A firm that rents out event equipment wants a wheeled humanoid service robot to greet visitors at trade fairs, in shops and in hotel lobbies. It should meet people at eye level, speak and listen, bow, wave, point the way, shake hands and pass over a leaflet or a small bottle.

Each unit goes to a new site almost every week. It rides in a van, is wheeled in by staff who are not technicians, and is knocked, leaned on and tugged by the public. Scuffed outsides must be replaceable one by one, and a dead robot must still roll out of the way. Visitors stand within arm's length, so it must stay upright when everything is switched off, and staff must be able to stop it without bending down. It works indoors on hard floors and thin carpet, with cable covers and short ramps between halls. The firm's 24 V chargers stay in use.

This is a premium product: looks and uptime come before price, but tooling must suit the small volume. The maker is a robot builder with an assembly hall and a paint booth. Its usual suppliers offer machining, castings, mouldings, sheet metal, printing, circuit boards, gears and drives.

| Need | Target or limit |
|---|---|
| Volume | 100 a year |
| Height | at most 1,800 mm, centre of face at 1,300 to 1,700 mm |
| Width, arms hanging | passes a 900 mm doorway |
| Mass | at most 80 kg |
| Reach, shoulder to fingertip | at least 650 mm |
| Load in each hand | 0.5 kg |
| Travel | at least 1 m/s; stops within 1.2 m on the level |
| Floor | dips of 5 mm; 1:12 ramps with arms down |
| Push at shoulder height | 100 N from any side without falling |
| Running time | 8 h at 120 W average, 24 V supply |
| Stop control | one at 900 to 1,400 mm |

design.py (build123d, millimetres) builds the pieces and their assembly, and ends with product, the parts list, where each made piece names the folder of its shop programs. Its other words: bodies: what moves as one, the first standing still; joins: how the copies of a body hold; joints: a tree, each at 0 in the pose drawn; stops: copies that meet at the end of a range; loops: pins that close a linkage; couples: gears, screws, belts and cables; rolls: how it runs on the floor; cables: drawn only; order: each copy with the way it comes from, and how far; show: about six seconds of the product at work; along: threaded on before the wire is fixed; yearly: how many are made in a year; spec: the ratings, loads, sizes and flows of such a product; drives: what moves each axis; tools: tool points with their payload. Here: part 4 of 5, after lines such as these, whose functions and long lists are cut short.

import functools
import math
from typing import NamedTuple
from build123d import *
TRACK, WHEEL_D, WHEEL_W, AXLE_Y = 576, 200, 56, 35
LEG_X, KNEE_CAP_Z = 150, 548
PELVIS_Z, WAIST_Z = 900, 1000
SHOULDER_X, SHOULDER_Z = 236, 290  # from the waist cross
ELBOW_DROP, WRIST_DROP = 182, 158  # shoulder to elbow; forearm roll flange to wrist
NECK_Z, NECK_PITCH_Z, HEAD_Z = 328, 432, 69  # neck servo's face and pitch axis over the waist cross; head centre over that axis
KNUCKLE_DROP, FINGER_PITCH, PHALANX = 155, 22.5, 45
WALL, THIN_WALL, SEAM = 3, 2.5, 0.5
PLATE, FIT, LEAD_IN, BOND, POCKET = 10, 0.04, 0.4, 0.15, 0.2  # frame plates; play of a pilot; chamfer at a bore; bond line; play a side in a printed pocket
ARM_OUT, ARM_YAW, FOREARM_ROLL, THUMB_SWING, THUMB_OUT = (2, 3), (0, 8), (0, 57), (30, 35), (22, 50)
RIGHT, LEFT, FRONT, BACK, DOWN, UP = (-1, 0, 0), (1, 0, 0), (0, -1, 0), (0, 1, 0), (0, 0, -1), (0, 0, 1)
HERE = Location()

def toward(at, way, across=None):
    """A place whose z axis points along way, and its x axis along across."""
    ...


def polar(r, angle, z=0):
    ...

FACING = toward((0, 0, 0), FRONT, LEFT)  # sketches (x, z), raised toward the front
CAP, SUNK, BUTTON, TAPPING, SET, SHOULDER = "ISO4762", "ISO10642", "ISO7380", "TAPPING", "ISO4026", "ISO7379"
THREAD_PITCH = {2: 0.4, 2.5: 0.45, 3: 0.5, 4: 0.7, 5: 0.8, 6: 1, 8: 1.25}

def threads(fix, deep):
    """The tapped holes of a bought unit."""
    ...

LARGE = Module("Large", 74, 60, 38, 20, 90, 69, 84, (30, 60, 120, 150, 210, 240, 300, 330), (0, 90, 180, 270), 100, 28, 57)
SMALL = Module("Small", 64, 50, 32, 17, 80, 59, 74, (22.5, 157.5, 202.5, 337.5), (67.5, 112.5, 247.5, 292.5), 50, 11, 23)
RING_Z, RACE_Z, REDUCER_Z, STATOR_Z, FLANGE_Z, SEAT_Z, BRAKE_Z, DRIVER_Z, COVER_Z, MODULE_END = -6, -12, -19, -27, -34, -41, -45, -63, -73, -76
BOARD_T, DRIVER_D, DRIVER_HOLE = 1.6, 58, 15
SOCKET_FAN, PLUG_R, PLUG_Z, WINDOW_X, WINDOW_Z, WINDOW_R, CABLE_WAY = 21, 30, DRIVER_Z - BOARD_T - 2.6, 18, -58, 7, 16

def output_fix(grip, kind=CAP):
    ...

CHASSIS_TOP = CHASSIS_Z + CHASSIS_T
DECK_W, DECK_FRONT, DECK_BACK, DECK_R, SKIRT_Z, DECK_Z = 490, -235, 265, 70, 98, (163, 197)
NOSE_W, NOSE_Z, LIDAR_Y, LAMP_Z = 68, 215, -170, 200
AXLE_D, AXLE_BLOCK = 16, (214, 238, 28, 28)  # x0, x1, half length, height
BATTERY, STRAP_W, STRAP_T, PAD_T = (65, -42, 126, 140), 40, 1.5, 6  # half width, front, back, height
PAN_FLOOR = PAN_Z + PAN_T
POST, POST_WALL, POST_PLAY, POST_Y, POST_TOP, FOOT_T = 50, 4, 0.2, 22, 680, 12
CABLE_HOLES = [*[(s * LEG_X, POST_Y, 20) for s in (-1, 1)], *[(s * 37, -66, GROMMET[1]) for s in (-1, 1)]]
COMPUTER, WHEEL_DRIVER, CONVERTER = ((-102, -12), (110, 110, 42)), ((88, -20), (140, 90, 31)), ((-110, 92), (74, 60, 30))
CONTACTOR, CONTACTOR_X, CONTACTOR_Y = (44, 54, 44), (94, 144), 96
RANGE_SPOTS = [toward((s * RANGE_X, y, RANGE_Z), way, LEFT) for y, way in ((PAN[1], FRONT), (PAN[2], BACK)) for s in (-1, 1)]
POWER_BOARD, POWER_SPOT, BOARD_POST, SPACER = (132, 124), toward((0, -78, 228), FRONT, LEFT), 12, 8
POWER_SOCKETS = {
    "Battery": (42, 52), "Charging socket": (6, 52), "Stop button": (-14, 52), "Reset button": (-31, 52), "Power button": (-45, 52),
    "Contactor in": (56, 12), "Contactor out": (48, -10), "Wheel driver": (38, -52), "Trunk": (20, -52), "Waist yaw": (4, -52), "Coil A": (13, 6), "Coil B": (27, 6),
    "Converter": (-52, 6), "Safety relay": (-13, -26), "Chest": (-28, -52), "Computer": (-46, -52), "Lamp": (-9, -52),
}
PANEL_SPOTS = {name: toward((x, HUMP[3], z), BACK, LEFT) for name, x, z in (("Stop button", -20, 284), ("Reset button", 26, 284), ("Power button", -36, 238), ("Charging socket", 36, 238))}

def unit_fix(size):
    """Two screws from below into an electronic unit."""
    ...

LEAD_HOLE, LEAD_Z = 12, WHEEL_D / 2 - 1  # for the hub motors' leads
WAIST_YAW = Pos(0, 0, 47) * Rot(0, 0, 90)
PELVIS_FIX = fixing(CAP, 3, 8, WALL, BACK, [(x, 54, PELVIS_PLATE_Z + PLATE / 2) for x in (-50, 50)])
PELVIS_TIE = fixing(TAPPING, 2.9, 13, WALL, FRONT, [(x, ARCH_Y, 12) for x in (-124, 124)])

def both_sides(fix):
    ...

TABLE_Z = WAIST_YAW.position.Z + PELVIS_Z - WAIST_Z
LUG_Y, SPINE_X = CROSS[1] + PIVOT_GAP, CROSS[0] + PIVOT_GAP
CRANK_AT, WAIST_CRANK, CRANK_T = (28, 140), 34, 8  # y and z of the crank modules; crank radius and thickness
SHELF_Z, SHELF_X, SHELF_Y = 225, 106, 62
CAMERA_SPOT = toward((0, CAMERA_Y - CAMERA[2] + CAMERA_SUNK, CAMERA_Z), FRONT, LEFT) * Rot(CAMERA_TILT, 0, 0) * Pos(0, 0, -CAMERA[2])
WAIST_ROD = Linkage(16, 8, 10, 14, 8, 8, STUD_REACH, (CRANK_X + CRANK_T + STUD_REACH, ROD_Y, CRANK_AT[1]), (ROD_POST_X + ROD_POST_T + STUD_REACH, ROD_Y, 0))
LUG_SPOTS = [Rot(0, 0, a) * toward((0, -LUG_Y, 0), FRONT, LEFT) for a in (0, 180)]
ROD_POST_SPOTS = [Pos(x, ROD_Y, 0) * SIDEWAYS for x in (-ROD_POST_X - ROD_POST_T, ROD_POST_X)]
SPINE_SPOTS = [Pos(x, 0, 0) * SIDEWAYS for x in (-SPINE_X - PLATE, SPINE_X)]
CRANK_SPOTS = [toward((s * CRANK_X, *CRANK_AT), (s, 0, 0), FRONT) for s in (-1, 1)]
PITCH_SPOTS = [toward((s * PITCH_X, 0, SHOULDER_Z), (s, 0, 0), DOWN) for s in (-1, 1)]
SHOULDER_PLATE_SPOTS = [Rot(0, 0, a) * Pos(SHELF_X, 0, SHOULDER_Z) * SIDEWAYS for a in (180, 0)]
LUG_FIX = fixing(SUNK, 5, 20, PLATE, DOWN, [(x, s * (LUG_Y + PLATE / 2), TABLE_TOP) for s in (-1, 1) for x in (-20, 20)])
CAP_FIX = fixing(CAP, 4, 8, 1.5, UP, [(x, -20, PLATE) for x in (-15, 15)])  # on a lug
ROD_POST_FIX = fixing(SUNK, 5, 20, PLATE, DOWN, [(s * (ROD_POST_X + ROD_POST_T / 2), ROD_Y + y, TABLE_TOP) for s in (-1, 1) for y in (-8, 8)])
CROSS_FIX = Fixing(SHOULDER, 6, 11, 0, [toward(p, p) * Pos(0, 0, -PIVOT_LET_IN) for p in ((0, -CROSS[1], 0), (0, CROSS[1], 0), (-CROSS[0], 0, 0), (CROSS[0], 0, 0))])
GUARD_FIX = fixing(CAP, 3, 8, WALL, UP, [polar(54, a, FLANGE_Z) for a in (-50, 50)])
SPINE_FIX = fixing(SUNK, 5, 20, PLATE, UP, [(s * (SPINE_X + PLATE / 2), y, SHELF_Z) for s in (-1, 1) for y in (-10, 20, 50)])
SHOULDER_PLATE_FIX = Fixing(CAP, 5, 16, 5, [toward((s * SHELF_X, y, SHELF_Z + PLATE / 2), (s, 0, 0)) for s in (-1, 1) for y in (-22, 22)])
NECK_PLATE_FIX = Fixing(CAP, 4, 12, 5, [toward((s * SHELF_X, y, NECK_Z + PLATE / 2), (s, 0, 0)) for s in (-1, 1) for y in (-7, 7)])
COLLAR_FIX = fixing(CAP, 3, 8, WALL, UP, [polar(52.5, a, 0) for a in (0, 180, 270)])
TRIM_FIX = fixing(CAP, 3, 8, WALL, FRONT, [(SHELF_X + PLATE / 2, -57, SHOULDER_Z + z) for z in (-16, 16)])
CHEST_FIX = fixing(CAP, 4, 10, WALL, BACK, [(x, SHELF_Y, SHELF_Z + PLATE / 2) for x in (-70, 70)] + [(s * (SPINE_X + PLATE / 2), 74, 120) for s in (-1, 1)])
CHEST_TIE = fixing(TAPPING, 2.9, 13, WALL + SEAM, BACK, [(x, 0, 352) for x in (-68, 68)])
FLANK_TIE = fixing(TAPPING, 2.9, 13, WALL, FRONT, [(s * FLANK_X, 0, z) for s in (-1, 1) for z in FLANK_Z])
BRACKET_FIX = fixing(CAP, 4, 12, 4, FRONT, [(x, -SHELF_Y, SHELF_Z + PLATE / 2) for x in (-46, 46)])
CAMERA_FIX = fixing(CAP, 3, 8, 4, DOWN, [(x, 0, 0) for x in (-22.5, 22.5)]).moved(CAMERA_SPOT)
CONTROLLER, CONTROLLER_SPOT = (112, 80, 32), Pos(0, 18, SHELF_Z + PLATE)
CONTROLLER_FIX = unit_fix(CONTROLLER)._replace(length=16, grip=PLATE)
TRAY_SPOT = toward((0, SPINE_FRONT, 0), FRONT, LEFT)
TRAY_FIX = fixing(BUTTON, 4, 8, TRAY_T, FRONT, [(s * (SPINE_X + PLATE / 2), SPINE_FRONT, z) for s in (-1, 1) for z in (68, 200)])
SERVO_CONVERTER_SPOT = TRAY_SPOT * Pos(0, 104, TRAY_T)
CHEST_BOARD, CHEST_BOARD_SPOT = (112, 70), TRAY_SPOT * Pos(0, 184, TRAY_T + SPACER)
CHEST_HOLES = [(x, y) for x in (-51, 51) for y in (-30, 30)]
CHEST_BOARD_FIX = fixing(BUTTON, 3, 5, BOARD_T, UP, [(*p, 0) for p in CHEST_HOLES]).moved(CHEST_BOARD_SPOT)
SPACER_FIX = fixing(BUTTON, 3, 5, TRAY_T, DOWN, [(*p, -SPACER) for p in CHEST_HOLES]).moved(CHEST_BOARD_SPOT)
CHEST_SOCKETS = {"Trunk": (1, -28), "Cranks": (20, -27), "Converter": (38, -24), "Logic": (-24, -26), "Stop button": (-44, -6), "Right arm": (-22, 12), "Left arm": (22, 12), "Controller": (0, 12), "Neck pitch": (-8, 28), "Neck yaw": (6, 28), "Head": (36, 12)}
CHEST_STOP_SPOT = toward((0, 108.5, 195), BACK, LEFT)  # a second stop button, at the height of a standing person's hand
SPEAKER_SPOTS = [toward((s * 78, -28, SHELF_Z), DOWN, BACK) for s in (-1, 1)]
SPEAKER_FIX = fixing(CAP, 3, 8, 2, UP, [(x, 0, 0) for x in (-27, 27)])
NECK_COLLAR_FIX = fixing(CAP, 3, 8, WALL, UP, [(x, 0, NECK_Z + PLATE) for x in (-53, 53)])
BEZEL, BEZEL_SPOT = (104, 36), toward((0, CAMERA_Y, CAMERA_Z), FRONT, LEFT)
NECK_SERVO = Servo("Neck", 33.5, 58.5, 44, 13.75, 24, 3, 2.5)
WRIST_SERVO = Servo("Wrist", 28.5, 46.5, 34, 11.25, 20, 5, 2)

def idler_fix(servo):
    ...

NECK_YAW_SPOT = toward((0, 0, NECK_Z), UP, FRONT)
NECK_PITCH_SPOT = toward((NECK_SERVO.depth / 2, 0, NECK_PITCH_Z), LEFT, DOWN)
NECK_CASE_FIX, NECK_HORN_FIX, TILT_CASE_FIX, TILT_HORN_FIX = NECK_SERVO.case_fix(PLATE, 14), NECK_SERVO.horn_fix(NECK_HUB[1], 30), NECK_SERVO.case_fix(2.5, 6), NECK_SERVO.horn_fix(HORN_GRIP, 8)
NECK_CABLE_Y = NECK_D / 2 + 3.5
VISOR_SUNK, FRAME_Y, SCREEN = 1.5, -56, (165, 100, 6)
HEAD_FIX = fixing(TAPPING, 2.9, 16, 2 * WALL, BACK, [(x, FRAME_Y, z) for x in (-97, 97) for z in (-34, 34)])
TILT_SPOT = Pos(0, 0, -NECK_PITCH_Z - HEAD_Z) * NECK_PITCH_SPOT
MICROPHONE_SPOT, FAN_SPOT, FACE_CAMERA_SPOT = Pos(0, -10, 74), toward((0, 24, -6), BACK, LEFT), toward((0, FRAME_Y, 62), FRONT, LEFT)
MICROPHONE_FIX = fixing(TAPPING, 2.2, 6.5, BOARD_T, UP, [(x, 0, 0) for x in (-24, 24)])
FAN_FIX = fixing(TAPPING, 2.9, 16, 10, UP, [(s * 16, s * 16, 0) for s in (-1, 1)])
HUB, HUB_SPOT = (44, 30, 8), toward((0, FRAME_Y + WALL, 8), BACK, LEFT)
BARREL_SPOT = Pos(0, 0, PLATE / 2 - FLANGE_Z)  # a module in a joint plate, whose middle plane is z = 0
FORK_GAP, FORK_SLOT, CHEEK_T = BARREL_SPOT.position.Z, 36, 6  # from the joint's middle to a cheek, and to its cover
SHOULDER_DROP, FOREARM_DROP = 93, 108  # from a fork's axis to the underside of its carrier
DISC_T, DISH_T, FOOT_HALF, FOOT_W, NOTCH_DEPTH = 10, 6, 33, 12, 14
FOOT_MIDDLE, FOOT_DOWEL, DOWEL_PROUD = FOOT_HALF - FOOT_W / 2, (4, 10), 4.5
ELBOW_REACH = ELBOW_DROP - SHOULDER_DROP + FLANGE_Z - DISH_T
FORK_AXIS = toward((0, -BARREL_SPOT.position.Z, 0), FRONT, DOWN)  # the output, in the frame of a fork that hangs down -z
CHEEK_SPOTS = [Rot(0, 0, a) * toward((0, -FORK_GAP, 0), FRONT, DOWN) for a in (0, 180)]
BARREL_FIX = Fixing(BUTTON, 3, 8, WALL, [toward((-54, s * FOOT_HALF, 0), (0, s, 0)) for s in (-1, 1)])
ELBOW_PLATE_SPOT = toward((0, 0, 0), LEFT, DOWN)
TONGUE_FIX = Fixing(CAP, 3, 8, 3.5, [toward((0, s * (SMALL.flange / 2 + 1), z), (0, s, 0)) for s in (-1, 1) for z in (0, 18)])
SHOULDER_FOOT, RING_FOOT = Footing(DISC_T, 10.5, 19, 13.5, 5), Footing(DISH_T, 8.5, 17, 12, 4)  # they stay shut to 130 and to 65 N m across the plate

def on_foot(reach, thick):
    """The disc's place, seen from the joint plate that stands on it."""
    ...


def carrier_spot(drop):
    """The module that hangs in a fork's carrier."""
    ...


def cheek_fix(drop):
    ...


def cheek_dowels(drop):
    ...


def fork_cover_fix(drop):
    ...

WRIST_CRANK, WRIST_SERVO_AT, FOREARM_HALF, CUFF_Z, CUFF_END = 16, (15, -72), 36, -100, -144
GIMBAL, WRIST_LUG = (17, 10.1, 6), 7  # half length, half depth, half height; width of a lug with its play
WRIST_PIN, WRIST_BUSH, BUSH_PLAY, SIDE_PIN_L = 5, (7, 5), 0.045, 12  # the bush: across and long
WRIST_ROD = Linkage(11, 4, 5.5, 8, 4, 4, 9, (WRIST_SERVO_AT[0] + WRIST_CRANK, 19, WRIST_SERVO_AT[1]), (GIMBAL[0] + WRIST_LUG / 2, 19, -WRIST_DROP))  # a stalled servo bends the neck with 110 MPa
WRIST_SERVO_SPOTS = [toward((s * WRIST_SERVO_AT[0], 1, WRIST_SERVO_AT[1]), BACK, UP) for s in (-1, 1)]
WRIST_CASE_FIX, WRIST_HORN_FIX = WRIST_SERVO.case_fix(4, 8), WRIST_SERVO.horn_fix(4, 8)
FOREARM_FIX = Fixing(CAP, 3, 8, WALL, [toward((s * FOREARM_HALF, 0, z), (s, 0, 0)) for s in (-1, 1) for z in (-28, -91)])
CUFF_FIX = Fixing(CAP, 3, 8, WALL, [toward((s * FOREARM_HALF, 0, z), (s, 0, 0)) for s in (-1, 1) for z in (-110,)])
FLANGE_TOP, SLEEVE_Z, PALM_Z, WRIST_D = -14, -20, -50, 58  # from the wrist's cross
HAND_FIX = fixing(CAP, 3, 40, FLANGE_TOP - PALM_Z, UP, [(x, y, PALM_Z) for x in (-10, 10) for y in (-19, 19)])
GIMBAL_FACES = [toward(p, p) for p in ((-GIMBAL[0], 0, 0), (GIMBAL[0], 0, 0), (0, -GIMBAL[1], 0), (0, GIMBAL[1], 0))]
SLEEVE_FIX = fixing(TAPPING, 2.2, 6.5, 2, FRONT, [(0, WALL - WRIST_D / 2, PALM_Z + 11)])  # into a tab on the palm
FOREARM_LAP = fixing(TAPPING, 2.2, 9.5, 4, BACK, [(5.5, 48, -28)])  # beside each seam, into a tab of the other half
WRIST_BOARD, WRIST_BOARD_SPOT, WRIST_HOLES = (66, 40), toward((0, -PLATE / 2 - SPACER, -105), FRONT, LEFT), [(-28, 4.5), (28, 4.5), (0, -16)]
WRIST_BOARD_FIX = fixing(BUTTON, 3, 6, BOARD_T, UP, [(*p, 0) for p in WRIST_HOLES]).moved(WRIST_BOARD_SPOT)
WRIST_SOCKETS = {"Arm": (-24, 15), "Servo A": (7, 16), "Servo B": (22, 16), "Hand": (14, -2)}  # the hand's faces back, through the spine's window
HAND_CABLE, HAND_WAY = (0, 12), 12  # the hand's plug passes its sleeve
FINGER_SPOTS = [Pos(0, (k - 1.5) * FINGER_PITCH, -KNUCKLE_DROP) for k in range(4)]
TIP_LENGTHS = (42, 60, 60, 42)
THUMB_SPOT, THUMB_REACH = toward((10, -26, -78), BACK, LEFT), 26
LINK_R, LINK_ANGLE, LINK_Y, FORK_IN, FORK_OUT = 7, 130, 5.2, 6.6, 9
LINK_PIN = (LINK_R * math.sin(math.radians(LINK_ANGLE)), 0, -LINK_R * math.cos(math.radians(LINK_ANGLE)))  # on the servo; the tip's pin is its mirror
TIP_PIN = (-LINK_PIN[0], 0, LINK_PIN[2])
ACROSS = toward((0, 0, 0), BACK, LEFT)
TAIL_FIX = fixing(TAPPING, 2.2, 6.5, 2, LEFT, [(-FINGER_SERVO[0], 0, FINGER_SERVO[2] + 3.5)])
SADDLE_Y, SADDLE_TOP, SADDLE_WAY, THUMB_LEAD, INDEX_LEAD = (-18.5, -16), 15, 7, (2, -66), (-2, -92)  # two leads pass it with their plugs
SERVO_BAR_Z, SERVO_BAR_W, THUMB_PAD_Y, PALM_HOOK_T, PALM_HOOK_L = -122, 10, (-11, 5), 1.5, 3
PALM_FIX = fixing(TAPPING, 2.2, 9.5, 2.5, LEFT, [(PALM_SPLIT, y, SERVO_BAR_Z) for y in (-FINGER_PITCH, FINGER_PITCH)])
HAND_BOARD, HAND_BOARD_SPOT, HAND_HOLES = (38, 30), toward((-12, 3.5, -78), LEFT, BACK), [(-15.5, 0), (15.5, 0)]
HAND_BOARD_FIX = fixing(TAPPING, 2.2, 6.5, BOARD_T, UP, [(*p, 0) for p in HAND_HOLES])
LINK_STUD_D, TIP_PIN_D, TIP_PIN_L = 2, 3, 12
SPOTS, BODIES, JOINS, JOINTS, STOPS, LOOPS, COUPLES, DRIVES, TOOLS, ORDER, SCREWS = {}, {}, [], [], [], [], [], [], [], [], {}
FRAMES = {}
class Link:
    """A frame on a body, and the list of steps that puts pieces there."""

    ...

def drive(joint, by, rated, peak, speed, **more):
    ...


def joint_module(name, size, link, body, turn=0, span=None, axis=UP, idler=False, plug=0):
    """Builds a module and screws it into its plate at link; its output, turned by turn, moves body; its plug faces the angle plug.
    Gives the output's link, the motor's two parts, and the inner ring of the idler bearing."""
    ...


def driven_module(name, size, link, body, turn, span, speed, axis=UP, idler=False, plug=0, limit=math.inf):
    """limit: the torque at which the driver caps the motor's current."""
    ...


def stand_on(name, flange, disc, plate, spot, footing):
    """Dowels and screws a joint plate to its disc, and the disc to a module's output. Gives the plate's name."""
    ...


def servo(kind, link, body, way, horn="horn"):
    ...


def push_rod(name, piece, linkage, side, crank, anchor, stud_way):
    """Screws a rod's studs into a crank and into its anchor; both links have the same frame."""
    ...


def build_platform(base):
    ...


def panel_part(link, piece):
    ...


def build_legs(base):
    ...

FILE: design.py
def build_torso(pelvis):
    flange, _ = driven_module("waist yaw", LARGE, pelvis.at(WAIST_YAW), "turntable", 0, (-45, 45), 60)
    table = pelvis.at(Pos(0, 0, WAIST_Z - PELVIS_Z), "turntable")
    group, races = table.aside(), []
    group.put("Turntable", Pos(0, 0, TABLE_Z))
    for spot in LUG_SPOTS:
        races.append(group.at(spot).bearing("608", Pos(0, 0, PLATE - 7.2), "cross", UP, group.put("Waist lug", spot)))
        group.at(spot).put("Bearing cap", Pos(0, 0, PLATE), UP, 20)
        group.screw(CAP_FIX, spot)
    group.screw(LUG_FIX)
    group.step([group.place("Rod post", spot) for spot in ROD_POST_SPOTS])
    group.screw(ROD_POST_FIX)
    table.fit("turntable", group)
    flange.screw(output_fix(PLATE))
    pelvis.put("Pelvis back", HERE, BACK, 130)
    pelvis.screw(PELVIS_FIX)
    apron = pelvis.aside()
    shell = apron.put("Pelvis front")
    for side in ("Right", "Left"):
        apron.put(f"{side} hip trim", HERE, DOWN, 40, shell)
    pelvis.fit("pelvis front", apron, FRONT, 130)
    pelvis.screw(PELVIS_TIE)

    cross, torso = table.at(body="cross"), table.at(body="torso")
    cross.put("Waist cross")
    frame = torso.aside()
    frame.put("Shelf", Pos(0, 0, SHELF_Z))
    for side, s, spot in zip(("Right", "Left"), (-1, 1), SPINE_SPOTS):
        spine = frame.put(f"{side} spine", spot, DOWN)
        races.append(frame.bearing("608", toward((s * (SPINE_X + PLATE - 7.2), 0, 0), (s, 0, 0)), "cross", (s, 0, 0), spine))
    frame.screw(SPINE_FIX)
    frame.put("Chest controller", CONTROLLER_SPOT)
    frame.screw(CONTROLLER_FIX, CONTROLLER_SPOT)
    tray = frame.aside()
    tray.put("Chest tray", TRAY_SPOT)
    tray.put("Converter", SERVO_CONVERTER_SPOT, FRONT, 20)
    tray.screw(unit_fix(CONVERTER[1]), SERVO_CONVERTER_SPOT)
    tray.step([tray.place("Spacer", CHEST_BOARD_SPOT * Pos(*p, -SPACER)) for p in CHEST_HOLES], FRONT, 20)
    tray.screw(SPACER_FIX)
    frame.fit("chest tray", tray, FRONT, 60)
    frame.screw(TRAY_FIX)
    frame.put("Chest board", CHEST_BOARD_SPOT, FRONT, 40)
    frame.screw(CHEST_BOARD_FIX)
    for spot in SPEAKER_SPOTS:
        frame.put("Speaker", spot, DOWN)
        frame.screw(SPEAKER_FIX, spot)
    for s, spot in zip((-1, 1), SHOULDER_PLATE_SPOTS):
        frame.put("Shoulder plate", spot, (s, 0, 0))
    frame.screw(SHOULDER_PLATE_FIX)
    camera = frame.aside()
    camera.put("Camera bracket")
    camera.at(CAMERA_SPOT).put("Depth camera")
    camera.screw(CAMERA_FIX)
    frame.fit("depth camera", camera, FRONT)
    frame.screw(BRACKET_FIX)
    for k, seat in enumerate(CROSS_FIX.seats):
        if k == 2:
            torso.fit("torso frame", frame)
        cross.at(seat).put("Waist pivot", HERE, UP, 25, races[k])
    # With the arms hanging, the hands meet the thighs before the waist and the wrists reach their ends; the controller lifts the arms first.
    table.hinge("waist roll", "cross", BACK, (-10, 10))
    cross.hinge("waist pitch", "torso", LEFT, (-15, 15))
    # Both cranks work both axes, together for pitch and against each other for roll; each axis is listed with one motor
    for side, s, spot, axis, other, torque in zip(("right", "left"), (-1, 1), CRANK_SPOTS, ("roll", "pitch"), ("pitch", "roll"), (55, 40)):
        crank, motor, _ = joint_module(f"{side} waist crank", SMALL, torso.at(spot), f"{side} waist crank", plug=90 * s)
        crank.put("Waist crank")
        crank.screw(output_fix(CRANK_T, SUNK))
        torso.at(spot).put("Crank guard", HERE, UP, 45)
        torso.screw(GUARD_FIX, spot)
        push_rod(f"{side} waist rod", "Waist rod", WAIST_ROD, s, torso.at(body=crank.body), table, (s, 0, 0))
        drive(f"waist {axis}", motor, torque, round(torque * SMALL.peak / SMALL.rated), 60, brake=True, **{"with": f"waist {other}"})
    return torso


def build_head(torso):
    top = torso.aside()
    plate = top.put("Neck plate", Pos(0, 0, NECK_Z))
    race = top.bearing("6805", Pos(0, 0, NECK_Z + PLATE - 7), "neck", UP, plate)
    motor = servo(NECK_SERVO, top.at(NECK_YAW_SPOT), "neck", DOWN)
    top.screw(NECK_CASE_FIX, NECK_YAW_SPOT)
    torso.fit("neck plate", top)
    torso.screw(NECK_PLATE_FIX)
    neck = torso.at(body="neck")
    hub = neck.put("Neck hub", NECK_YAW_SPOT, UP, 30, race)
    neck.put("Neck", Pos(0, 0, NECK_Z), UP, 30, hub)
    neck.screw(NECK_HORN_FIX, NECK_YAW_SPOT)
    torso.put("Neck collar", Pos(0, 0, NECK_Z + PLATE))
    torso.screw(NECK_COLLAR_FIX)
    torso.at(NECK_YAW_SPOT).hinge("neck yaw", "neck", UP, (-60, 60))
    drive("neck yaw", motor, 2.1, 8, 90)
    motor = servo(NECK_SERVO, neck.at(NECK_PITCH_SPOT), "head", RIGHT, "horn and idler")
    neck.screw(TILT_CASE_FIX, NECK_PITCH_SPOT)
    neck.at(Pos(0, 0, NECK_PITCH_Z)).hinge("neck pitch", "head", LEFT, (-20, 20))
    drive("neck pitch", motor, 2.1, 8, 90)
    head = torso.at(Pos(0, 0, NECK_PITCH_Z + HEAD_Z), "head")
    group = head.aside()
    frame = group.put("Head frame")
    group.put("Screen", toward((0, FRAME_Y, 0), FRONT, LEFT), FRONT, 30, frame)
    group.put("Face camera", FACE_CAMERA_SPOT, FRONT, 30, frame)
    group.put("USB hub", HUB_SPOT, [(0, 4, 0), (0, 0, 30), (0, 120, 0)], to=frame)
    group.put("Microphone array", MICROPHONE_SPOT)
    group.screw(MICROPHONE_FIX, MICROPHONE_SPOT)
    group.put("Fan", FAN_SPOT, BACK)
    group.screw(FAN_FIX, FAN_SPOT)
    head.fit("head frame", group)
    head.screw(TILT_HORN_FIX, TILT_SPOT)
    head.screw(idler_fix(NECK_SERVO), TILT_SPOT)
    face = head.aside()
    shell = face.put("Head front")
    face.put("Visor bezel", HERE, FRONT, 30, shell)
    face.put("Visor", HERE, FRONT, 30, shell)
    head.fit("face", face, FRONT)
    head.put("Head back", HERE, BACK, 170)
    head.screw(HEAD_FIX)
    return head


def finger_servo(link, body):
    parts = [link.place("Finger servo"), link.at(body=body).place("Finger hub")]
    link.step(parts, DOWN, 60)
    return parts


def key_in(link, hub, fork):
    JOINS.append([link.put("Key", HERE, BACK, 25, fork), hub, "glue"])

def build_hand(side, k, wrist):
    hand, s = wrist.at(Rot(0, 0, 180 * k)), 1 - 2 * k
    twin = Pos(0, -2 * k * HAND_BOARD_SPOT.position.Y)
    palm = hand.put(f"{side.title()} palm")
    for seat in HAND_FIX.seats:
        hand.put("Insert", Pos(seat.position), UP, 12, palm, "press")  # knurled, and melted in
    hand.put("Hand board", twin * HAND_BOARD_SPOT, LEFT, 50)
    hand.screw(HAND_BOARD_FIX, twin * HAND_BOARD_SPOT)
    for finger, spot, length in zip(("index", "middle", "ring", "little")[::s], FINGER_SPOTS, TIP_LENGTHS):
        name = f"{side} {finger} finger"
        unit = hand.at(spot).aside()
        phalanx, tip = unit.at(body=name), unit.at(Pos(0, 0, -PHALANX), f"{name} tip")
        link = unit.at(Pos(LINK_PIN) * toward((0, LINK_Y, 0), BACK, Vector(TIP_PIN) - Vector(LINK_PIN) - Vector(0, 0, PHALANX)), f"{name} link")
        motor = finger_servo(unit, name)
        link.put("Finger link", HERE, UP, 10)
        end = tip.aside()
        pad = end.put("Long fingertip" if length == max(TIP_LENGTHS) else "Short fingertip")
        end.put("Link pin", Pos(TIP_PIN) * ACROSS * Pos(0, 0, FORK_IN - POCKET - TIP_PIN_L), BACK, 14, pad, "press")
        unit.fit(f"{name} tip", end, FRONT, 20)
        fork = phalanx.put("Phalanx", HERE, RIGHT, 25)
        key_in(phalanx, motor[1], fork)
        phalanx.put("Finger pin", Pos(0, -FORK_OUT, -PHALANX) * ACROSS, BACK, 22, fork, "press")
        hand.fit(name, unit, LEFT, 40)
        hand.screw(TAIL_FIX, spot)
        unit.hinge(name, name, FRONT, (0, 90))
        tip.at(body=name).hinge(tip.body, tip.body, FRONT, (-2, 95))
        unit.at(Pos(LINK_PIN) * Pos(0, LINK_Y + 0.5)).hinge(link.body, link.body, FRONT, (-2, 110))
        LOOPS.append({"between": [link.body, tip.body], "at": tip.point((TIP_PIN[0], LINK_Y + 0.5, TIP_PIN[2])), "axis": tip.way(FRONT)})
        drive(name, motor, 0.45, 0.9, 120)
    spot = toward((THUMB_SPOT.position.X, s * THUMB_SPOT.position.Y, THUMB_SPOT.position.Z), (0, s, 0), LEFT)
    unit = hand.at(spot).aside()
    knuckle = unit.at(Rot(0, -THUMB_SWING[k], 0), f"{side} thumb knuckle")
    swing = [unit.place("Finger servo"), knuckle.place("Finger hub")]
    unit.step(swing)
    fork = knuckle.put("Thumb knuckle", HERE, DOWN, 25)
    key_in(knuckle, swing[1], fork)
    root = knuckle.at(Pos(0, 0, -THUMB_REACH) * Rot(0, 0, -90 * s))
    thumb = root.at(Rot(0, -90 - THUMB_OUT[k], 0) * Rot(0, 0, 180), f"{side} thumb")
    curl = [thumb.place("Finger servo"), root.place("Finger hub")]
    thumb.step(curl, UP, 25)
    key_in(root, curl[1], fork)
    thumb.put("Thumb", HERE, UP, 50, curl[0])
    hand.fit(f"{side} thumb", unit, LEFT, 40)
    hand.screw(TAIL_FIX, spot)
    unit.hinge(f"{side} thumb swing", knuckle.body, FRONT, (-THUMB_SWING[k], 90 - THUMB_SWING[k]))
    root.hinge(f"{side} thumb curl", thumb.body, FRONT, (10 - THUMB_OUT[k], 100 - THUMB_OUT[k]))
    drive(f"{side} thumb swing", swing, 0.45, 0.9, 120)
    drive(f"{side} thumb curl", curl[::-1], 0.45, 0.9, 120)
    hand.put(f"{side.title()} palm cover", HERE, [(0, 0, -PALM_HOOK_L - SEAM), (11, 0, 0), (0, 110 * s, 0)])
    hand.screw(PALM_FIX)
    TOOLS.append({"on": palm, "at": hand.point((30, 0, -130)), "payload_kg": 0.5})
    FRAMES[f"{side} hand"], FRAMES[f"{side} thumb knuckle"] = hand, knuckle


def build_forearm(side, k, flange):
    arm = flange.at(Rot(180, 0, 0))
    spine = stand_on(f"{side} forearm spine", flange, "Arm ring", "Forearm spine", Rot(180, 0, 0) * FACING, RING_FOOT)
    gimbal, hand = (arm.at(Pos(0, 0, -WRIST_DROP), f"{side} {part}") for part in ("gimbal", "hand"))
    ring = gimbal.aside()
    block = ring.put("Gimbal")
    for face in GIMBAL_FACES:
        ring.at(face).put("Bush", Pos(0, 0, -WRIST_BUSH[1]), UP, 10, block, "press")
    gimbal.fit(f"{side} gimbal", ring, DOWN, 20)
    arm.put("Long wrist pivot", Pos(0, 10, -WRIST_DROP) * FACING, FRONT, 25, spine, "press")
    group = hand.aside()
    build_hand(side, k, group)
    group.put("Wrist sleeve")
    group.screw(SLEEVE_FIX)
    lugs = group.put("Wrist flange")
    group.put("Wrist cable sleeve", Pos(*HAND_CABLE, SLEEVE_Z), UP, 10, lugs)
    group.screw(HAND_FIX)
    hand.fit(f"{side} hand", group, DOWN, 30)
    for face in GIMBAL_FACES[:2]:
        hand.at(face).put("Short wrist pivot", Pos(0, 0, WRIST_LUG + 0.1 - SIDE_PIN_L), UP, 15, lugs, "press")
    gimbal.at(body=arm.body).hinge(f"{side} wrist roll", gimbal.body, BACK, (-35, 35))
    gimbal.hinge(f"{side} wrist pitch", hand.body, LEFT, (-35, 35))
    arm.step([arm.place("Standoff", WRIST_BOARD_SPOT * Pos(*p, -SPACER)) for p in WRIST_HOLES], FRONT, 20)
    # As at the waist, both servos work both axes. Each axis has its whole range alone; together they reach 45 degrees in sum,
    # since the servos' own limits keep each crank within 70 degrees of level, short of dead centre.
    for s, spot, axis, other in zip((-1, 1), WRIST_SERVO_SPOTS, ("roll", "pitch"), ("pitch", "roll")):
        name = f"{side} wrist crank {'A' if s < 0 else 'B'}"
        motor = servo(WRIST_SERVO, arm.at(spot), name, DOWN)
        arm.screw(WRIST_CASE_FIX, spot)
        crank = arm.at(spot, name)
        crank.put("Wrist crank", Pos(0, 0, WRIST_SERVO.horn_high) * Rot(0, 0, 90 - 90 * s), UP, 20)
        crank.screw(WRIST_HORN_FIX)
        arm.at(spot).hinge(name, name)
        push_rod(name.replace("crank", "rod"), "Wrist rod", WRIST_ROD, s, arm.at(body=name), arm.at(body=hand.body), BACK)
        drive(f"{side} wrist {axis}", motor, 2, 8, 150, **{"with": f"{side} wrist {other}"})
    arm.put("Wrist board", WRIST_BOARD_SPOT, FRONT, 40)
    arm.screw(WRIST_BOARD_FIX)
    for turn in (0, 180):
        half = arm.at(Rot(0, 0, turn))
        half.put("Forearm cover", HERE, LEFT, 60)
        half.put("Cuff", HERE, LEFT, 60)
    arm.screw(FOREARM_FIX)
    arm.screw(CUFF_FIX)
    for turn in (0, 180):
        arm.screw(FOREARM_LAP, Rot(0, 0, turn))
    FRAMES[f"{side} forearm"] = arm


def build_fork(name, joint, fork, race, drop, below):
    """Hangs a fork on a barrel joint. below builds the module in its carrier, and all that this carries."""
    group = fork.aside()
    group.put("Carrier", Pos(0, 0, -drop))
    below(group.at(carrier_spot(drop)))
    dowelled = fork.aside()
    cheek = dowelled.put(f"{joint} drive cheek", CHEEK_SPOTS[0])
    for seat in cheek_dowels(drop):
        dowelled.put("Foot dowel", seat * Pos(0, 0, DOWEL_PROUD - FOOT_DOWEL[1]), BACK, 12, cheek, "press")
    group.fit(f"{name} cheek", dowelled, FRONT, 20)
    group.screw(cheek_fix(drop).some(0, 2))
    fork.fit(name, group, FRONT, 130)
    fork.screw(output_fix(CHEEK_T), FORK_AXIS)
    fork.put(f"{joint} idler cheek", CHEEK_SPOTS[1], BACK, 20, race)
    fork.screw(cheek_fix(drop).some(2, 2))
    for turn in (0, 180):
        fork.at(Rot(0, 0, turn)).put(f"{joint} cover", HERE, FRONT, 65)
    fork.screw(fork_cover_fix(drop))
    FRAMES[name] = fork


def build_arm(side, k, torso):
    s = 2 * k - 1
    flange, _ = driven_module(f"{side} shoulder pitch", LARGE, torso.at(PITCH_SPOTS[k]), f"{side} shoulder", 0, (-60, 180), 90, (0, 0, -s))
    plate = torso.at(SHOULDER_PLATE_SPOTS[k] * Pos(0, 0, PLATE))
    plate.put("Shoulder collar")
    plate.screw(COLLAR_FIX)
    yoke = flange.at(flange.frame.inverse() * torso.frame * toward((s * SHOULDER_X, 0, SHOULDER_Z), FRONT, (s, 0, 0)))
    stand_on(f"{side} shoulder yoke", flange, "Shoulder disc", "Shoulder yoke", flange.frame.inverse() * yoke.frame, SHOULDER_FOOT)
    output, race = driven_module(f"{side} shoulder roll", LARGE, yoke.at(BARREL_SPOT), f"{side} upper arm", s * (ARM_OUT[k] - 90), (-ARM_OUT[k], 120 - ARM_OUT[k]), 90, (0, 0, s), True, 180)
    yoke.put("Shoulder barrel")
    yoke.screw(BARREL_FIX)

    def forearm(link):
        build_forearm(side, k, driven_module(f"{side} forearm roll", SMALL, link, f"{side} forearm", s * (90 - FOREARM_ROLL[k]), (-90 - FOREARM_ROLL[k], 90 - FOREARM_ROLL[k]), 150, (0, 0, -s), plug=90 - 90 * s, limit=10)[0])  # 10 N m is what the gimbal bears

    def elbow(link):
        ring, _ = driven_module(f"{side} arm yaw", SMALL, link, f"{side} elbow", -s * (90 + ARM_YAW[k]), (-90 - ARM_YAW[k], 90 - ARM_YAW[k]), 120, (0, 0, -s), plug=90 + 90 * s)
        yoke = ring.at(on_foot(ELBOW_REACH, DISH_T).inverse())
        stand_on(f"{side} elbow yoke", ring, "Arm ring", "Elbow yoke", on_foot(ELBOW_REACH, DISH_T).inverse(), RING_FOOT)
        # The fork is centred on the arm: beyond 95 degrees either way its covers would meet the ring above.
        # Past 45 degrees the gap between them closes, so there the driver caps the closing torque at 7.5 N m: 136 N at the cheeks and 91 N at the flare,
        # under the 140 N allowed on a finger, and it opens again if it stalls. The loaded forearm needs 6.6 N m.
        # The joint is held to a hand's force: its brake slips at 50 N on the hand, so a person can push the stopped arm away.
        output, race = driven_module(f"{side} elbow", SMALL, yoke.at(BARREL_SPOT), f"{side} forearm fork", 0, (-95, 95), 120, (0, 0, -s), True, 180)
        tongue = yoke.at(ELBOW_PLATE_SPOT.inverse())
        for turn in (0, 180):
            tongue.at(Rot(0, 0, turn)).put("Tongue cover", HERE, FRONT, 60)
        tongue.screw(TONGUE_FIX)
        build_fork(f"{side} forearm fork", "Elbow", output.at(FORK_AXIS.inverse()), race, FOREARM_DROP, forearm)

    build_fork(f"{side} upper arm", "Shoulder", output.at(FORK_AXIS.inverse()), race, SHOULDER_DROP, elbow)


def build_chest(torso):
    back = torso.aside()
    back.put("Chest back")
    panel_part(back.at(CHEST_STOP_SPOT), "Stop button")
    torso.fit("chest back", back, BACK, 120)
    torso.screw(CHEST_FIX)
    front = torso.aside()
    shell = front.put("Chest front")
    front.put("Camera bezel", BEZEL_SPOT, FRONT, 20, shell)
    torso.fit("chest front", front, FRONT, 140)
    torso.screw(CHEST_TIE)
    torso.screw(FLANK_TIE)
    for side, fix in zip(("Left", "Right"), both_sides(TRIM_FIX)):
        torso.put(f"{side} shoulder trim", HERE, FRONT)
        torso.screw(fix)


BASE = Link("platform", HERE, ORDER)
build_platform(BASE)
PELVIS_LINK = build_legs(BASE)
TORSO = build_torso(PELVIS_LINK)
HEAD_LINK = build_head(TORSO)
for index, which in enumerate(("right", "left")):
    build_arm(which, index, TORSO)
build_chest(TORSO)


# ---------------------------------------------------------------- cables


def via(link, *points):
    return [(link.body, Vector(link.point(p))) for p in points]


def cable(d, corners, finish="black rubber"):
    """A cable along straight runs; each corner is rounded to four diameters, or as far as its runs allow."""
    runs = [b[1] - a[1] for a, b in zip(corners, corners[1:])]
    wants = [0, *[max(4 * d * math.tan(math.radians(a.get_angle(b)) / 2), d) for a, b in zip(runs, runs[1:])], 0]
    share = [0.97 * run.length / max(a + b, run.length) for run, a, b in zip(runs, wants, wants[1:])]
    stations = [(*corners[0], runs[0])]
    for k, (body, at) in enumerate(corners[1:-1]):
        lead = wants[k + 1] * min(share[k], share[k + 1])
        stations += [(body, at - runs[k].normalized() * lead, runs[k]), (body, at + runs[k + 1].normalized() * lead, runs[k + 1])]
    stations.append((*corners[-1], runs[-1]))
    return {"d": d, "finish": finish, "through": [[body, [round(v, 2) for v in at], [round(v, 3) for v in way.normalized()]] for body, at, way in stations]}


def twin(d, corners, across, signal=False):
    """A red and a black lead side by side, and for a servo a white one."""
    colours = ["red", "black", *["white"] * signal]
    return [cable(d, [(body, at + Vector(across) * ((len(colours) - 1) / 2 - k) * d) for body, at in corners], f"{colour} rubber") for k, colour in enumerate(colours)]


LANE_Y, ROOF_Z = -108, 307  # under the hump: the cables run down before the power board, and over it
LOOP_Z = -FORK_GAP - BARREL_SPOT.position.Z + 2.5  # between a module's cover and its fork's idler cheek


def plug(module, out, side):
    """From one of a module's two sockets, out to the radius out."""
    return via(FRAMES[module], *[polar(r, side * SOCKET_FAN, PLUG_Z) for r in (PLUG_R, out)])


def nearer(module, link, point):
    """Which of a module's sockets lies toward that point."""
    return min((-1, 1), key=lambda side: (plug(module, PLUG_R, side)[0][1] - Vector(link.point(point))).length)


def off_board(link, spot, at, y):
    """From a socket of an upright board, straight forward to y."""
    start = (spot * Pos(*at, BOARD_T)).position
    return via(link, tuple(start), (start.X, y, start.Z))


def power(socket):
    return off_board(BASE, POWER_SPOT, POWER_SOCKETS[socket], LANE_Y)


def chest(socket, y=-62):
    return off_board(TORSO, CHEST_BOARD_SPOT, CHEST_SOCKETS[socket], y)


def over_board(socket):
    return power(socket) + via(BASE, (POWER_SOCKETS[socket][0], LANE_Y, ROOF_Z))


def to_pan(socket, side, angle, z, r=8):
    """Down before the board, and through its place in one of the two grommets to the level z."""
    x, y, _ = Vector(*CABLE_HOLES[2 + (side > 0)][:2]) + polar(r, angle)
    return power(socket) + via(BASE, (POWER_SOCKETS[socket][0], LANE_Y, 144), (x, y, 140), (x, y, z))


def up_leg(s, aside):
    """From the pan through post and hip arch into the pelvis."""
    x = s * LEG_X + aside
    return via(BASE, (x, POST_Y, POST_TOP - 20), (x - 4 * s, 5, 715), (s * 130 + aside, 5, 775), (s * 118 + aside, -25, 801), (s * 88 + aside, -25, 844), (s * 52, -25, 850 + aside))


def up_waist(x, y, lane):
    """Through the yaw module and the cross, and under the tray to its front."""
    return via(BASE, (x, y, 848)) + via(TORSO.at(body="turntable"), (x, y, -35)) + via(TORSO, (x, y, 44), (lane, -64, 52))


def platform_cables():
    x = POWER_SOCKETS["Battery"][0]
    yield from twin(4.5, over_board("Battery") + via(BASE, (x, -26, ROOF_Z), (x, -26, CHASSIS_TOP + BATTERY[3])), LEFT)  # 6 mm2
    for piece, spot in PANEL_SPOTS.items():  # the loop that lets the hump be laid aside is left out
        at, x = spot.position, POWER_SOCKETS[piece][0]
        rise = [(at.X, 131, at.Z), (at.X, 131, 290)] if at.Z < 270 else [(at.X, 110, at.Z)]
        yield cable(4, over_board(piece) + via(BASE, (x, -60, ROOF_Z), *rise[::-1], (at.X, at.Y - 34, at.Z)))
    pin, lane = PANEL_SPOTS["Charging socket"].position + (5, -34, 0), POWER_SOCKETS["Charging socket"][0] + 5
    x, y, _ = Vector(*CABLE_HOLES[2][:2]) + polar(8, 240)
    lead = via(BASE, tuple(pin), (pin.X, 131, pin.Z), (pin.X, 131, 290), (lane, -60, ROOF_Z), (lane, LANE_Y, ROOF_Z), (lane, LANE_Y - 6, 130))
    yield cable(2, lead + via(BASE, (x, y, 130), (x, y, 55), (0, -56, 55), (18, -56, 55)), "blue rubber")  # the charging socket's inhibit pole, to the wheel driver
    (a, b), face, half = CONTACTOR_X, CONTACTOR_Y - CONTACTOR[1] / 2, CONTACTOR[0] / 2
    yield cable(6, to_pan("Contactor in", 1, 0, 86) + via(BASE, (b - 12, 20, 86), (b - 12, face, 82)), "red rubber")
    yield cable(6, via(BASE, (b - half, CONTACTOR_Y, 80), (a + half, CONTACTOR_Y, 80)), "red rubber")  # the two contactors lie in series
    yield cable(6, to_pan("Contactor out", 1, 60, 86) + via(BASE, (a - 10, 20, 86), (a - 10, face, 82)), "red rubber")
    yield cable(4, to_pan("Coil A", 1, 205, 100, 8) + via(BASE, (24, -36, 100), (a + 8, 34, 94), (a + 8, 52, 80), (a + 8, face, 80)))  # each with its mirror contact
    yield cable(4, to_pan("Coil B", 1, 175, 105, 8.5) + via(BASE, (24, -44, 105), (b - 26, 30, 105), (b, 50, 82), (b, face, 80)))
    yield from twin(3.8, to_pan("Wheel driver", 1, 135, 105, 4.5) + via(BASE, (34, -56, PAN_FLOOR + WHEEL_DRIVER[1][2])), LEFT)  # 4 mm2
    yield from twin(2.5, via(BASE, (46, 25, 64), (46, 54, 64)), LEFT)  # shunt regulator, 1.5 mm2
    yield cable(5, to_pan("Converter", -1, 120, 96) + via(BASE, (-40, 50, 96), (-46, 100, 76), (-73, 100, 76)))  # in and out, 1.5 mm2
    yield cable(4, to_pan("Computer", -1, 0, 74) + via(BASE, (-30, -36, 74), (-47, -36, 74)))
    yield cable(6, to_pan("Safety relay", -1, 60, 90) + via(BASE, (-22, -20, 90), (-22, 26, 62), (-22, 52, 62)))
    yield cable(3, via(BASE, (-47, -20, 60), (18, -20, 60)), "blue rubber")  # the wheels' CAN
    for side, s, start in (("right", -1, ((18, 5, 66), (-6, 5, 66), (-6, AXLE_Y, 100))), ("left", 1, ((100, 25, 60), (100, AXLE_Y + 13, 60), (154, AXLE_Y + 8, 60), (154, AXLE_Y, LEAD_Z)))):  # hub motors: the leads slide in their grommets
        yield cable(6, via(BASE, *start, (s * 182, AXLE_Y, LEAD_Z), (s * 196, AXLE_Y, LEAD_Z)) + via(BASE.at(body=f"{side} rocker"), (s * AXLE_BLOCK[0], AXLE_Y, LEAD_Z)))
    for spot, y in zip(RANGE_SPOTS, (-26, -10, 30, 14)):
        nose, inside = (spot * Pos(0, 0, -4)).position, (spot * Pos(0, 0, -20)).position
        yield cable(3, via(BASE, tuple(nose), tuple(inside), (-12, y, 104), (-12, y, 82), (-47, y, 82)), "blue rubber")
    x, y, _ = CABLE_HOLES[2]
    yield cable(4, via(BASE, (0, LIDAR_Y, NOSE_Z), (0, LIDAR_Y, 150), (-8, -110, 140), (x + 3, y - 6, 138), (x + 3, y - 6, 62), (-30, -46, 62), (-47, -46, 62)), "blue rubber")  # lidar
    x = POWER_SOCKETS["Lamp"][0]
    yield cable(3, power("Lamp") + via(BASE, (x, LANE_Y, 150), (x, -150, 150), (-8, -200, LAMP_Z - 3), (-8, DECK_FRONT + 12, LAMP_Z - 3)))
    lane = CHEST_SOCKETS["Trunk"][0]
    yield cable(7, to_pan("Trunk", 1, 300, 86) + via(BASE, (110, -66, 86), (LEG_X - 2.4, POST_Y, 86)) + up_leg(1, -2.4) + up_waist(2.3, 0, lane) + chest("Trunk", -64)[::-1], "red rubber")  # 4 mm2; its upper plug is soldered on once it is drawn in
    side = nearer("waist yaw", BASE, (100, 0, 0))
    yield cable(4, to_pan("Waist yaw", 1, 240, 96) + via(BASE, (110, -76, 96), (LEG_X + 3.4, POST_Y, 96)) + up_leg(1, 3.4) + via(BASE, (24, -22, 856), (22, 62, 856)) + plug("waist yaw", 60, side)[::-1])
    lane = CHEST_SOCKETS["Logic"][0]
    yield cable(4, to_pan("Chest", -1, 180, 98) + via(BASE, (2.4 - LEG_X, POST_Y, 98)) + up_leg(-1, 2.4) + up_waist(-2.9, -2.1, lane) + chest("Logic", -64)[::-1])  # 12 V and the stop's two channels
    yield cable(4, via(BASE, (-120, 43, 70), (-120, 56, 70), (-120, 56, 98), (-LEG_X - 2.4, POST_Y, 98)) + up_leg(-1, -2.4) + up_waist(-2.9, 2.1, -10) + via(TORSO, (-10, -66, 170), (11, -50, 220), (11, -50, 252), (11, -22, 252)), "blue rubber")  # data


def torso_cables():
    head, neck = HEAD_LINK, TORSO.at(body="neck")
    fore = {side: nearer(f"{side} waist crank", TORSO, (0, -100, 0)) for side in ("right", "left")}
    yield cable(4, chest("Cranks") + via(TORSO, (CHEST_SOCKETS["Cranks"][0], -62, 48), (10, -8, 48)) + plug("left waist crank", 75, fore["left"])[::-1])
    yield cable(4, plug("left waist crank", 55, -fore["left"]) + plug("right waist crank", 55, fore["right"])[::-1])
    yield cable(5, chest("Converter") + via(TORSO, (58, -62, 136), (58, -40, 104), (CONVERTER[1][0] / 2, -40, 104)))
    yield cable(5, chest("Controller", -50) + via(TORSO, (0, -50, 250), (0, -22, 250)))
    yield cable(4, chest("Stop button", -56) + via(TORSO, (-68, -56, 194), (-68, 20, 195), (0, 20, 195), tuple((CHEST_STOP_SPOT * Pos(0, 0, -34)).position)))
    for s in (-1, 1):
        yield cable(3, via(TORSO, (s * 72, -6, 215), (s * 72, 30, 215), (s * 72, 30, 246), (s * CONTROLLER[0] / 2, 30, 246)))  # speaker
    yield cable(3.5, via(TORSO, *[tuple((CAMERA_SPOT * Pos(38, 0, z)).position) for z in (0, -36)], (38, -45, 258), (38, -22, 258)), "blue rubber")  # depth camera
    x, over = CHEST_SOCKETS["Neck yaw"][0], SHELF_Z + PLATE + CONTROLLER[2] + 7
    yield cable(3.5, chest("Neck yaw", -46) + via(TORSO, (x, -46, 250), (x, -36, 266), (x, -36, NECK_Z - NECK_SERVO.depth)))  # 0.5 mm2
    # The leads up the neck bow out round it, which makes them longer than the straight way: the slack for its yaw.
    x = CHEST_SOCKETS["Neck pitch"][0]
    yield cable(3.5, chest("Neck pitch", -46) + via(TORSO, (x, -46, over), (-4.5, NECK_CABLE_Y, over), (-4.5, NECK_CABLE_Y, 344)) + via(neck, (-29, 20, 356), (-18, 31, 378), (-8, NECK_CABLE_Y, 392), (-8, NECK_CABLE_Y, 412), (-8, NECK_SERVO.width / 2, 412)))
    hub = HUB_SPOT.position.Y + HUB[2]
    yield cable(4, via(TORSO, (1, NECK_CABLE_Y, over - 7), (1, NECK_CABLE_Y, 348)) + via(neck, (26, 24, 362), (15, 32.5, 384), (1, NECK_CABLE_Y, 402)) + via(head, (1, NECK_CABLE_Y, -49.5), (-1, -27, -49.5), (-1, -27, 0), (-1, hub, 0)))  # the hub's USB
    lead = chest("Head", -56) + via(TORSO, (16.5, -54, 212), (16.5, -50, over), (5.5, NECK_CABLE_Y, over), (5.5, NECK_CABLE_Y, 344))
    yield cable(3, lead + via(neck, (30, 19, 358), (20, 29.5, 384), (5.5, NECK_CABLE_Y, 402)) + via(head, (5.5, NECK_CABLE_Y, -49.5), (3.5, -27, -49.5), (3.5, -27, 0), (3.5, hub, 0)), "red rubber")  # the hub's 12 V
    yield cable(3, via(head, (-14, hub, 0), (-14, -32, 0), (-50, -32, -10), (-50, FRAME_Y, -10)))  # screen
    yield cable(3, via(head, (19, FRAME_Y - 2.5, 62), (44, FRAME_Y - 2.5, 62), (44, -34, 56), (44, -32, 4), (14, -32, 4), (14, hub, 4)))  # face camera
    yield cable(3, via(head, (-31, -10, 75), (-50, -10, 70), (-50, -26, 8), (-8, -28, 10), (-8, hub, 16)))  # microphones
    yield from twin(1.2, via(head, (20, 29, -6), (42, 29, -6), (42, -20, -6), (8, -24, -4), (8, hub, -4)), UP)  # fan


def fork_cables(side, lead, barrel, fork, below, out, radius):
    """Along lead to a barrel joint's socket, and from its other one in a loose loop beside the idler cheek to the module in the fork.
    The loop can draw in to the cover's boss, which pays out the joint's whole range."""
    fork, barrel, below = FRAMES[f"{side} {fork}"], f"{side} {barrel}", f"{side} {below}"
    tail = FRAMES[barrel]
    hang = math.degrees(math.atan2(*tuple((tail.frame.inverse() * fork.frame * Pos(0, 0, -1)).position)[1::-1])) % 360
    face = math.copysign(1, (fork.frame.inverse() * FRAMES[below].frame * Pos(50, 0)).position.X)
    way = 1 if hang > 190 else -1 if hang < 170 else -round(math.copysign(1, face * (fork.frame.inverse() * tail.frame * Pos(0, 50)).position.X))
    turn = [polar(radius, way * a, LOOP_Z) for a in range(100, round(hang if way > 0 else 360 - hang) - 40, 25)]
    socket = nearer(below, fork, (0, 100, 0))
    level, gap = (fork.frame.inverse() * FRAMES[below].frame * Pos(0, 0, PLUG_Z)).position.Z, FORK_GAP - 2.5
    yield cable(4, lead + plug(barrel, out, -way)[::-1])
    yield cable(4, plug(barrel, out, way) + via(tail, polar(radius + 3.5, way * 66, PLUG_Z - 1), *turn) + via(fork, (-22 * face, gap, level + 6), (28 * face, gap, level)) + plug(below, 48, socket)[::-1])


def into_tube(side, module, fork):
    """From a flat cover's second socket, back along its cable way and into the tube."""
    socket, tail = -nearer(f"{side} {module}", FRAMES[f"{side} {fork}"], (0, 100, 0)), FRAMES[f"{side} {module}"]
    return plug(f"{side} {module}", 50, socket) + via(tail, (49, -7 * socket, COVER_Z + 1), (24, -4 * socket, COVER_Z + 1), (-3.5, 0, COVER_Z + 1), (-3.5, 0, -56), (0, 0, -30))

def arm_cables(side, k):
    s = 2 * k - 1
    pitch, forearm, hand = (FRAMES[f"{side} {name}"] for name in ("shoulder pitch", "forearm", "hand"))
    socket, x, middle = nearer(f"{side} shoulder pitch", TORSO, (0, -100, 0)), CHEST_SOCKETS[f"{side.title()} arm"][0], -BARREL_SPOT.position.Z
    yield cable(4, chest(f"{side.title()} arm", -48) + via(TORSO, (x, -48, 244), (s * 70, -38, 243)) + plug(f"{side} shoulder pitch", 50, socket)[::-1])
    lead = plug(f"{side} shoulder pitch", 48, -socket) + via(pitch, polar(48, -socket * SOCKET_FAN, MODULE_END - 15), (0, 0, MODULE_END - 15), (0, 0, -40)) + via(FRAMES[f"{side} shoulder roll"], (69, 0, middle))
    yield from fork_cables(side, lead, "shoulder roll", "upper arm", "arm yaw", 52, 43)
    lead = into_tube(side, "arm yaw", "upper arm") + via(FRAMES[f"{side} elbow"], (42, 0, middle))
    yield from fork_cables(side, lead, "elbow", "forearm fork", "forearm roll", 48, 36.5)
    sockets = {title: (WRIST_BOARD_SPOT * Pos(*at, BOARD_T)).position for title, at in WRIST_SOCKETS.items()}
    x, y, z = sockets["Arm"]
    yield cable(4, into_tube(side, "forearm roll", "forearm fork") + via(forearm, (0, 0, -14), (-14, -39, -17), (-16, -39, -80), (x + 4, -36, z - 2), (x, -24, z), (x, y, z)))
    for x, y, z in (sockets["Servo A"], sockets["Servo B"]):
        to = -8 if x < WRIST_SERVO_AT[0] else 14
        yield cable(3, via(forearm, (x, y, z), (x, -42, z), (to, -45, -62), (to, 1 - WRIST_SERVO.depth, -62)))
    (x, y, z), wrist = sockets["Hand"], forearm.at(Pos(0, 0, -WRIST_DROP), hand.body)
    board, (way_x, way_z) = -s * HAND_BOARD_SPOT.position.Y, THUMB_LEAD
    yield cable(3, via(forearm, (x, y + BOARD_T, z), (x, 8, z), (0, 24, z - 4), (0, 22, -137)) + via(wrist, (0, HAND_CABLE[1] + 2, -6), (0, HAND_CABLE[1] + 2, -62)) + via(hand, (-10, board - 2 * s, -68)))
    for spot in FINGER_SPOTS:
        y = spot.position.Y
        yield from twin(0.9, via(hand, (-10, 0.4 * y + board, -89), (-3, 0.4 * y + board, -91), (5, y, -96), (5, y, -107)), hand.way(BACK), True)
    yield from twin(0.9, via(hand, (-10, board - 11 * s, -70), (2, board - 6 * s, -78)), UP, True)  # the thumb's two servos
    yield from twin(0.9, via(hand, (-10, board + 12 * s, -70), (way_x - 1, 14 * s, way_z), (way_x + 1, 20 * s, way_z)) + via(FRAMES[f"{side} thumb knuckle"], (0, 14.4 * s, -8), (0, 14.4 * s, -THUMB_REACH), (0, 8 * s, -THUMB_REACH)), hand.way(LEFT), True)


# Rails
# - Battery, 25.2 V (29.4 V full), 40 A fuse: to the power board; the charging socket joins it through a 10 A fuse.
#   The charger's plug bridges the socket's third pole to minus. A lead takes this to the wheel driver's inhibit input, which then keeps
#   both hub motors off and their brakes shut.
# - Logic, 25.2 V, 7.5 A fuse, switched by the power button's transistor: the pan's converter, which gives 12 V, 10 A, and the precharge.
# - 12 V, which stays on at a stop: safety relay, both contactor coils and lamp (2 A fuse); the computer, with lidar and range sensors (5 A);
#   and the chest cable (5 A). That feeds the chest controller, with depth camera and speakers on its USB, and by a 2 A fuse and a lead of its own
#   the head's hub (screen, face camera, microphones, fan: 7 W).
# - Drives, 25.2 V, through both contactors: wheel driver (30 A fuse, XT60, 4 mm2; two hub motors with encoders and brakes), waist yaw module
#   (7.5 A, XT30), and the trunk to the chest board (30 A, XT60, 4 mm2). The controller keeps an arm under 12 A, the trunk under 28 A and the battery
#   under 38 A. The shunt regulator, on the wheel driver's terminals, burns what the drives return above 30.5 V.
# - The chest board shares the trunk: each arm and the pair of waist cranks (15 A fuses, XT30, 1 mm2), and the second converter (7.5 A),
#   whose 12 V, 10 A feeds the two neck servos alone (4.4 A at stall; each has a 5 A fuse, a Micro-Fit plug and a lead with RS-485).
# - Each wrist board ends its arm's drive rail and CAN (7 A fuse). One converter, 12 V, 5 A, feeds the two wrist servos (2.3 A at stall; each has
#   a 3 A fuse and a 3 A EH plug), another the hand board (1.5 A; 2 A fuse, 2 A PH plug), all with RS-485. The hand board fuses each finger (0.5 A).
# Stop: both channels of the safety relay run through both stop buttons. The relay is fed only while the computer sends its heartbeat, and closes
# only on the reset button, with both mirror contacts shut. One of its outputs charges the drive rail through 10 ohm and a resettable fuse, which
# trips by 0.6 A (3.6 W in the resistor) if a contactor stays open. Each of the other two closes one contactor 0.2 s later; either one cuts the drives.
# Each joint module's driver board feeds its motor (8 A peak) and, pulsed down to 24 V, its brake, and reads both encoders;
# without the drive rail the brake closes.
# A single cable is a sleeve of loose PTFE cores that holds supply, return and signals. Each length between two modules, and on to the wrist board,
# is a lead of four cores, with an XT30 and a CAN plug at each end, which pass the tubes. Plugs and cable ties are not drawn, and the
# waist yaw module's CAN is spliced from the data cable in the pelvis
CABLES = [*platform_cables(), *torso_cables(), *arm_cables("right", 0), *arm_cables("left", 1)]

# The resin is a tough grade that takes tapping screws and stands 80 deg C.
ASA, PA12, RESIN, ALUMINIUM, STEEL = "ASA", "PA12", "resin", "aluminium 6061-T6", "mild steel S235"
ORANGE, BLACK, SILVER, GREY, ANODISED = "#e8590c paint", "#202124 paint", "#d4d6da paint", "#85878a paint", "#1c1c1e anodised aluminium"


def made(material, finish):
    return {"material": material, "finish": finish}


def bought(what, finish=None, grams=None, **more):
    return {"bought": what, **({"finish": finish} if finish else {}), **({"grams": grams} if grams else {}), **more}


def thread(male, d, z0, z1, pitch=None):
    return {"male": male, "d": d, "pitch": pitch or THREAD_PITCH[d], "from": [0, 0, z0], "to": [0, 0, z1]}


PIECES = {
    "Chest front": made(ASA, ORANGE),
    "Chest back": made(ASA, ORANGE),
    "Shin front": made(RESIN, ORANGE),
    "Shin back": made(RESIN, ORANGE),
    "Left thigh front": made(RESIN, ORANGE),
    "Left thigh back": made(RESIN, ORANGE),
    "Right thigh front": made(RESIN, ORANGE),
    "Right thigh back": made(RESIN, ORANGE),
    "Forearm cover": made(RESIN, ORANGE),
    "Tongue cover": made(RESIN, ORANGE),
    "Shoulder cover": made(RESIN, ORANGE),
    "Elbow cover": made(RESIN, ORANGE),
    "Left front deck": made(ASA, BLACK),
    "Right front deck": made(ASA, BLACK),
    "Left rear deck": made(ASA, BLACK),
    "Right rear deck": made(ASA, BLACK),
    "Nose": made(ASA, BLACK),
    "Hump": made(ASA, BLACK),
    "Foot cover": made(ASA, BLACK),
    "Left knee": made(ASA, BLACK),
    "Right knee": made(ASA, BLACK),
    "Head front": made(PA12, ORANGE),
    "Head back": made(PA12, ORANGE),
    "Pelvis front": made(PA12, ORANGE),
    "Pelvis back": made(PA12, ORANGE),
    "Left thigh": made(PA12, ORANGE),
    "Right thigh": made(PA12, ORANGE),
    "Left hip front": made(PA12, BLACK),
    "Left hip back": made(PA12, BLACK),
    "Right hip front": made(PA12, BLACK),
    "Right hip back": made(PA12, BLACK),
    "Shoulder collar": made(PA12, BLACK),
    "Shoulder barrel": made(PA12, BLACK),
    "Cuff": made(PA12, BLACK),
    "Wrist sleeve": made(PA12, BLACK),
    "Neck": made(PA12, BLACK),
    "Neck collar": made(PA12, BLACK),
    "Head frame": made(PA12, BLACK),
    "Camera bracket": made(PA12, BLACK),
    "Crank guard": made(PA12, BLACK),
    "Ankle band": made(PA12, SILVER),
    "Hip band": made(PA12, SILVER),
    "Left hip trim": made(PA12, SILVER),
    "Right hip trim": made(PA12, SILVER),
    "Left shoulder trim": made(PA12, SILVER),
    "Right shoulder trim": made(PA12, SILVER),
    "Camera bezel": made(PA12, SILVER),
    "Visor bezel": made(PA12, SILVER),
    "Phalanx": made(PA12, SILVER),
    "Right palm": made(PA12, GREY),
    "Left palm": made(PA12, GREY),
    "Right palm cover": made(PA12, GREY),
    "Left palm cover": made(PA12, GREY),
    "Thumb knuckle": made(PA12, GREY),
    "Thumb": made(PA12, GREY),
    "Short fingertip": made(PA12, GREY),
    "Long fingertip": made(PA12, GREY),
    "Visor": made("acrylic", "#0c0c10 plastic"),
    "Chassis plate": made(STEEL, BLACK),
    "Stay": made(STEEL, BLACK),
    "Stay foot": made(STEEL, BLACK),
    "Stay yoke": made(STEEL, BLACK),
    "Pan": made("steel DC01", BLACK),
    "Battery strap": made("steel DC01", BLACK),
    "Chest tray": made("steel DC01", BLACK),
    "Bearing cap": made("steel DC01", BLACK),
    "Battery pad": made("foam", "black foam"),
    "Finger link": made("stainless steel 304", "stainless steel"),
    "Axle block": made(ALUMINIUM, ANODISED),
    "Rocker": made(ALUMINIUM, ANODISED),
    "Rocker lug": made(ALUMINIUM, ANODISED),
    "Foot": made(ALUMINIUM, ANODISED),
    "Hip arch": made(ALUMINIUM, ANODISED),
    "Pelvis gusset": made(ALUMINIUM, ANODISED),
    "Pelvis plate": made(ALUMINIUM, ANODISED),
    "Turntable": made(ALUMINIUM, ANODISED),
    "Waist lug": made(ALUMINIUM, ANODISED),
    "Rod post": made(ALUMINIUM, ANODISED),
    "Waist cross": made(ALUMINIUM, ANODISED),
    "Left spine": made(ALUMINIUM, ANODISED),
    "Right spine": made(ALUMINIUM, ANODISED),
    "Waist crank": made(ALUMINIUM, ANODISED),
    "Shoulder disc": made(ALUMINIUM, ANODISED),
    "Shoulder yoke": made(ALUMINIUM, ANODISED),
    "Gimbal": made(ALUMINIUM, ANODISED),
    "Wrist flange": made(ALUMINIUM, ANODISED),
    "Forearm spine": made(ALUMINIUM, ANODISED),
    "Pillar": made(ALUMINIUM, "aluminium"),
    "Board post": made(ALUMINIUM, "aluminium"),
    "Hump lug": made(ALUMINIUM, "aluminium"),
    "Leg post": made(ALUMINIUM, "aluminium"),
    "Nut plate": made(ALUMINIUM, "aluminium"),
    "Shelf": made(ALUMINIUM, "aluminium"),
    "Shoulder plate": made(ALUMINIUM, "aluminium"),
    "Neck plate": made(ALUMINIUM, "aluminium"),
    "Elbow yoke": made(ALUMINIUM, "aluminium"),
    "Carrier": made(ALUMINIUM, "aluminium"),
    "Wrist crank": made(ALUMINIUM, "aluminium"),
    "Cable tube": made(ALUMINIUM, "aluminium"),
    "Neck hub": made(ALUMINIUM, "aluminium"),
    "Arm ring": made(ALUMINIUM, "polished aluminium"),
    "Shoulder drive cheek": made(ALUMINIUM, "aluminium"),
    "Shoulder idler cheek": made(ALUMINIUM, "aluminium"),
    "Elbow drive cheek": made(ALUMINIUM, "aluminium"),
    "Elbow idler cheek": made(ALUMINIUM, "aluminium"),
    "Large housing": made(ALUMINIUM, ANODISED),
    "Large brake seat": made(ALUMINIUM, "aluminium"),
    "Large module cover": made(ALUMINIUM, ANODISED),
    "Small housing": made(ALUMINIUM, ANODISED),
    "Small brake seat": made(ALUMINIUM, "aluminium"),
    "Small module cover": made(ALUMINIUM, ANODISED),
    "Elbow module cover": made(ALUMINIUM, ANODISED),
    "Rotor shaft": made("stainless steel 303", "stainless steel"),
    "Driver board": made("FR4", "green plastic"),
    "Power board": made("FR4", "green plastic"),
    "Chest board": made("FR4", "green plastic"),
    "Wrist board": made("FR4", "green plastic"),
    "Hand board": made("FR4", "green plastic"),
    "Large reducer ring": bought(f"strain wave reducer size {LARGE.size}, {LARGE.ratio}:1, flat, hollow, with crossed roller bearing", "steel", 270),
    "Large reducer output": bought(f"strain wave reducer size {LARGE.size}, {LARGE.ratio}:1, flat, hollow, with crossed roller bearing", "steel", 200, threads=threads(output_fix(6), 10)),
    "Large wave generator": bought(f"strain wave reducer size {LARGE.size}, {LARGE.ratio}:1, flat, hollow, with crossed roller bearing", "steel", 50),
    "Large stator": bought("frameless brushless motor 60 x 12, 24 V 150 W", "copper", 130),
    "Large rotor": bought("frameless brushless motor 60 x 12, 24 V 150 W", "steel", 45),
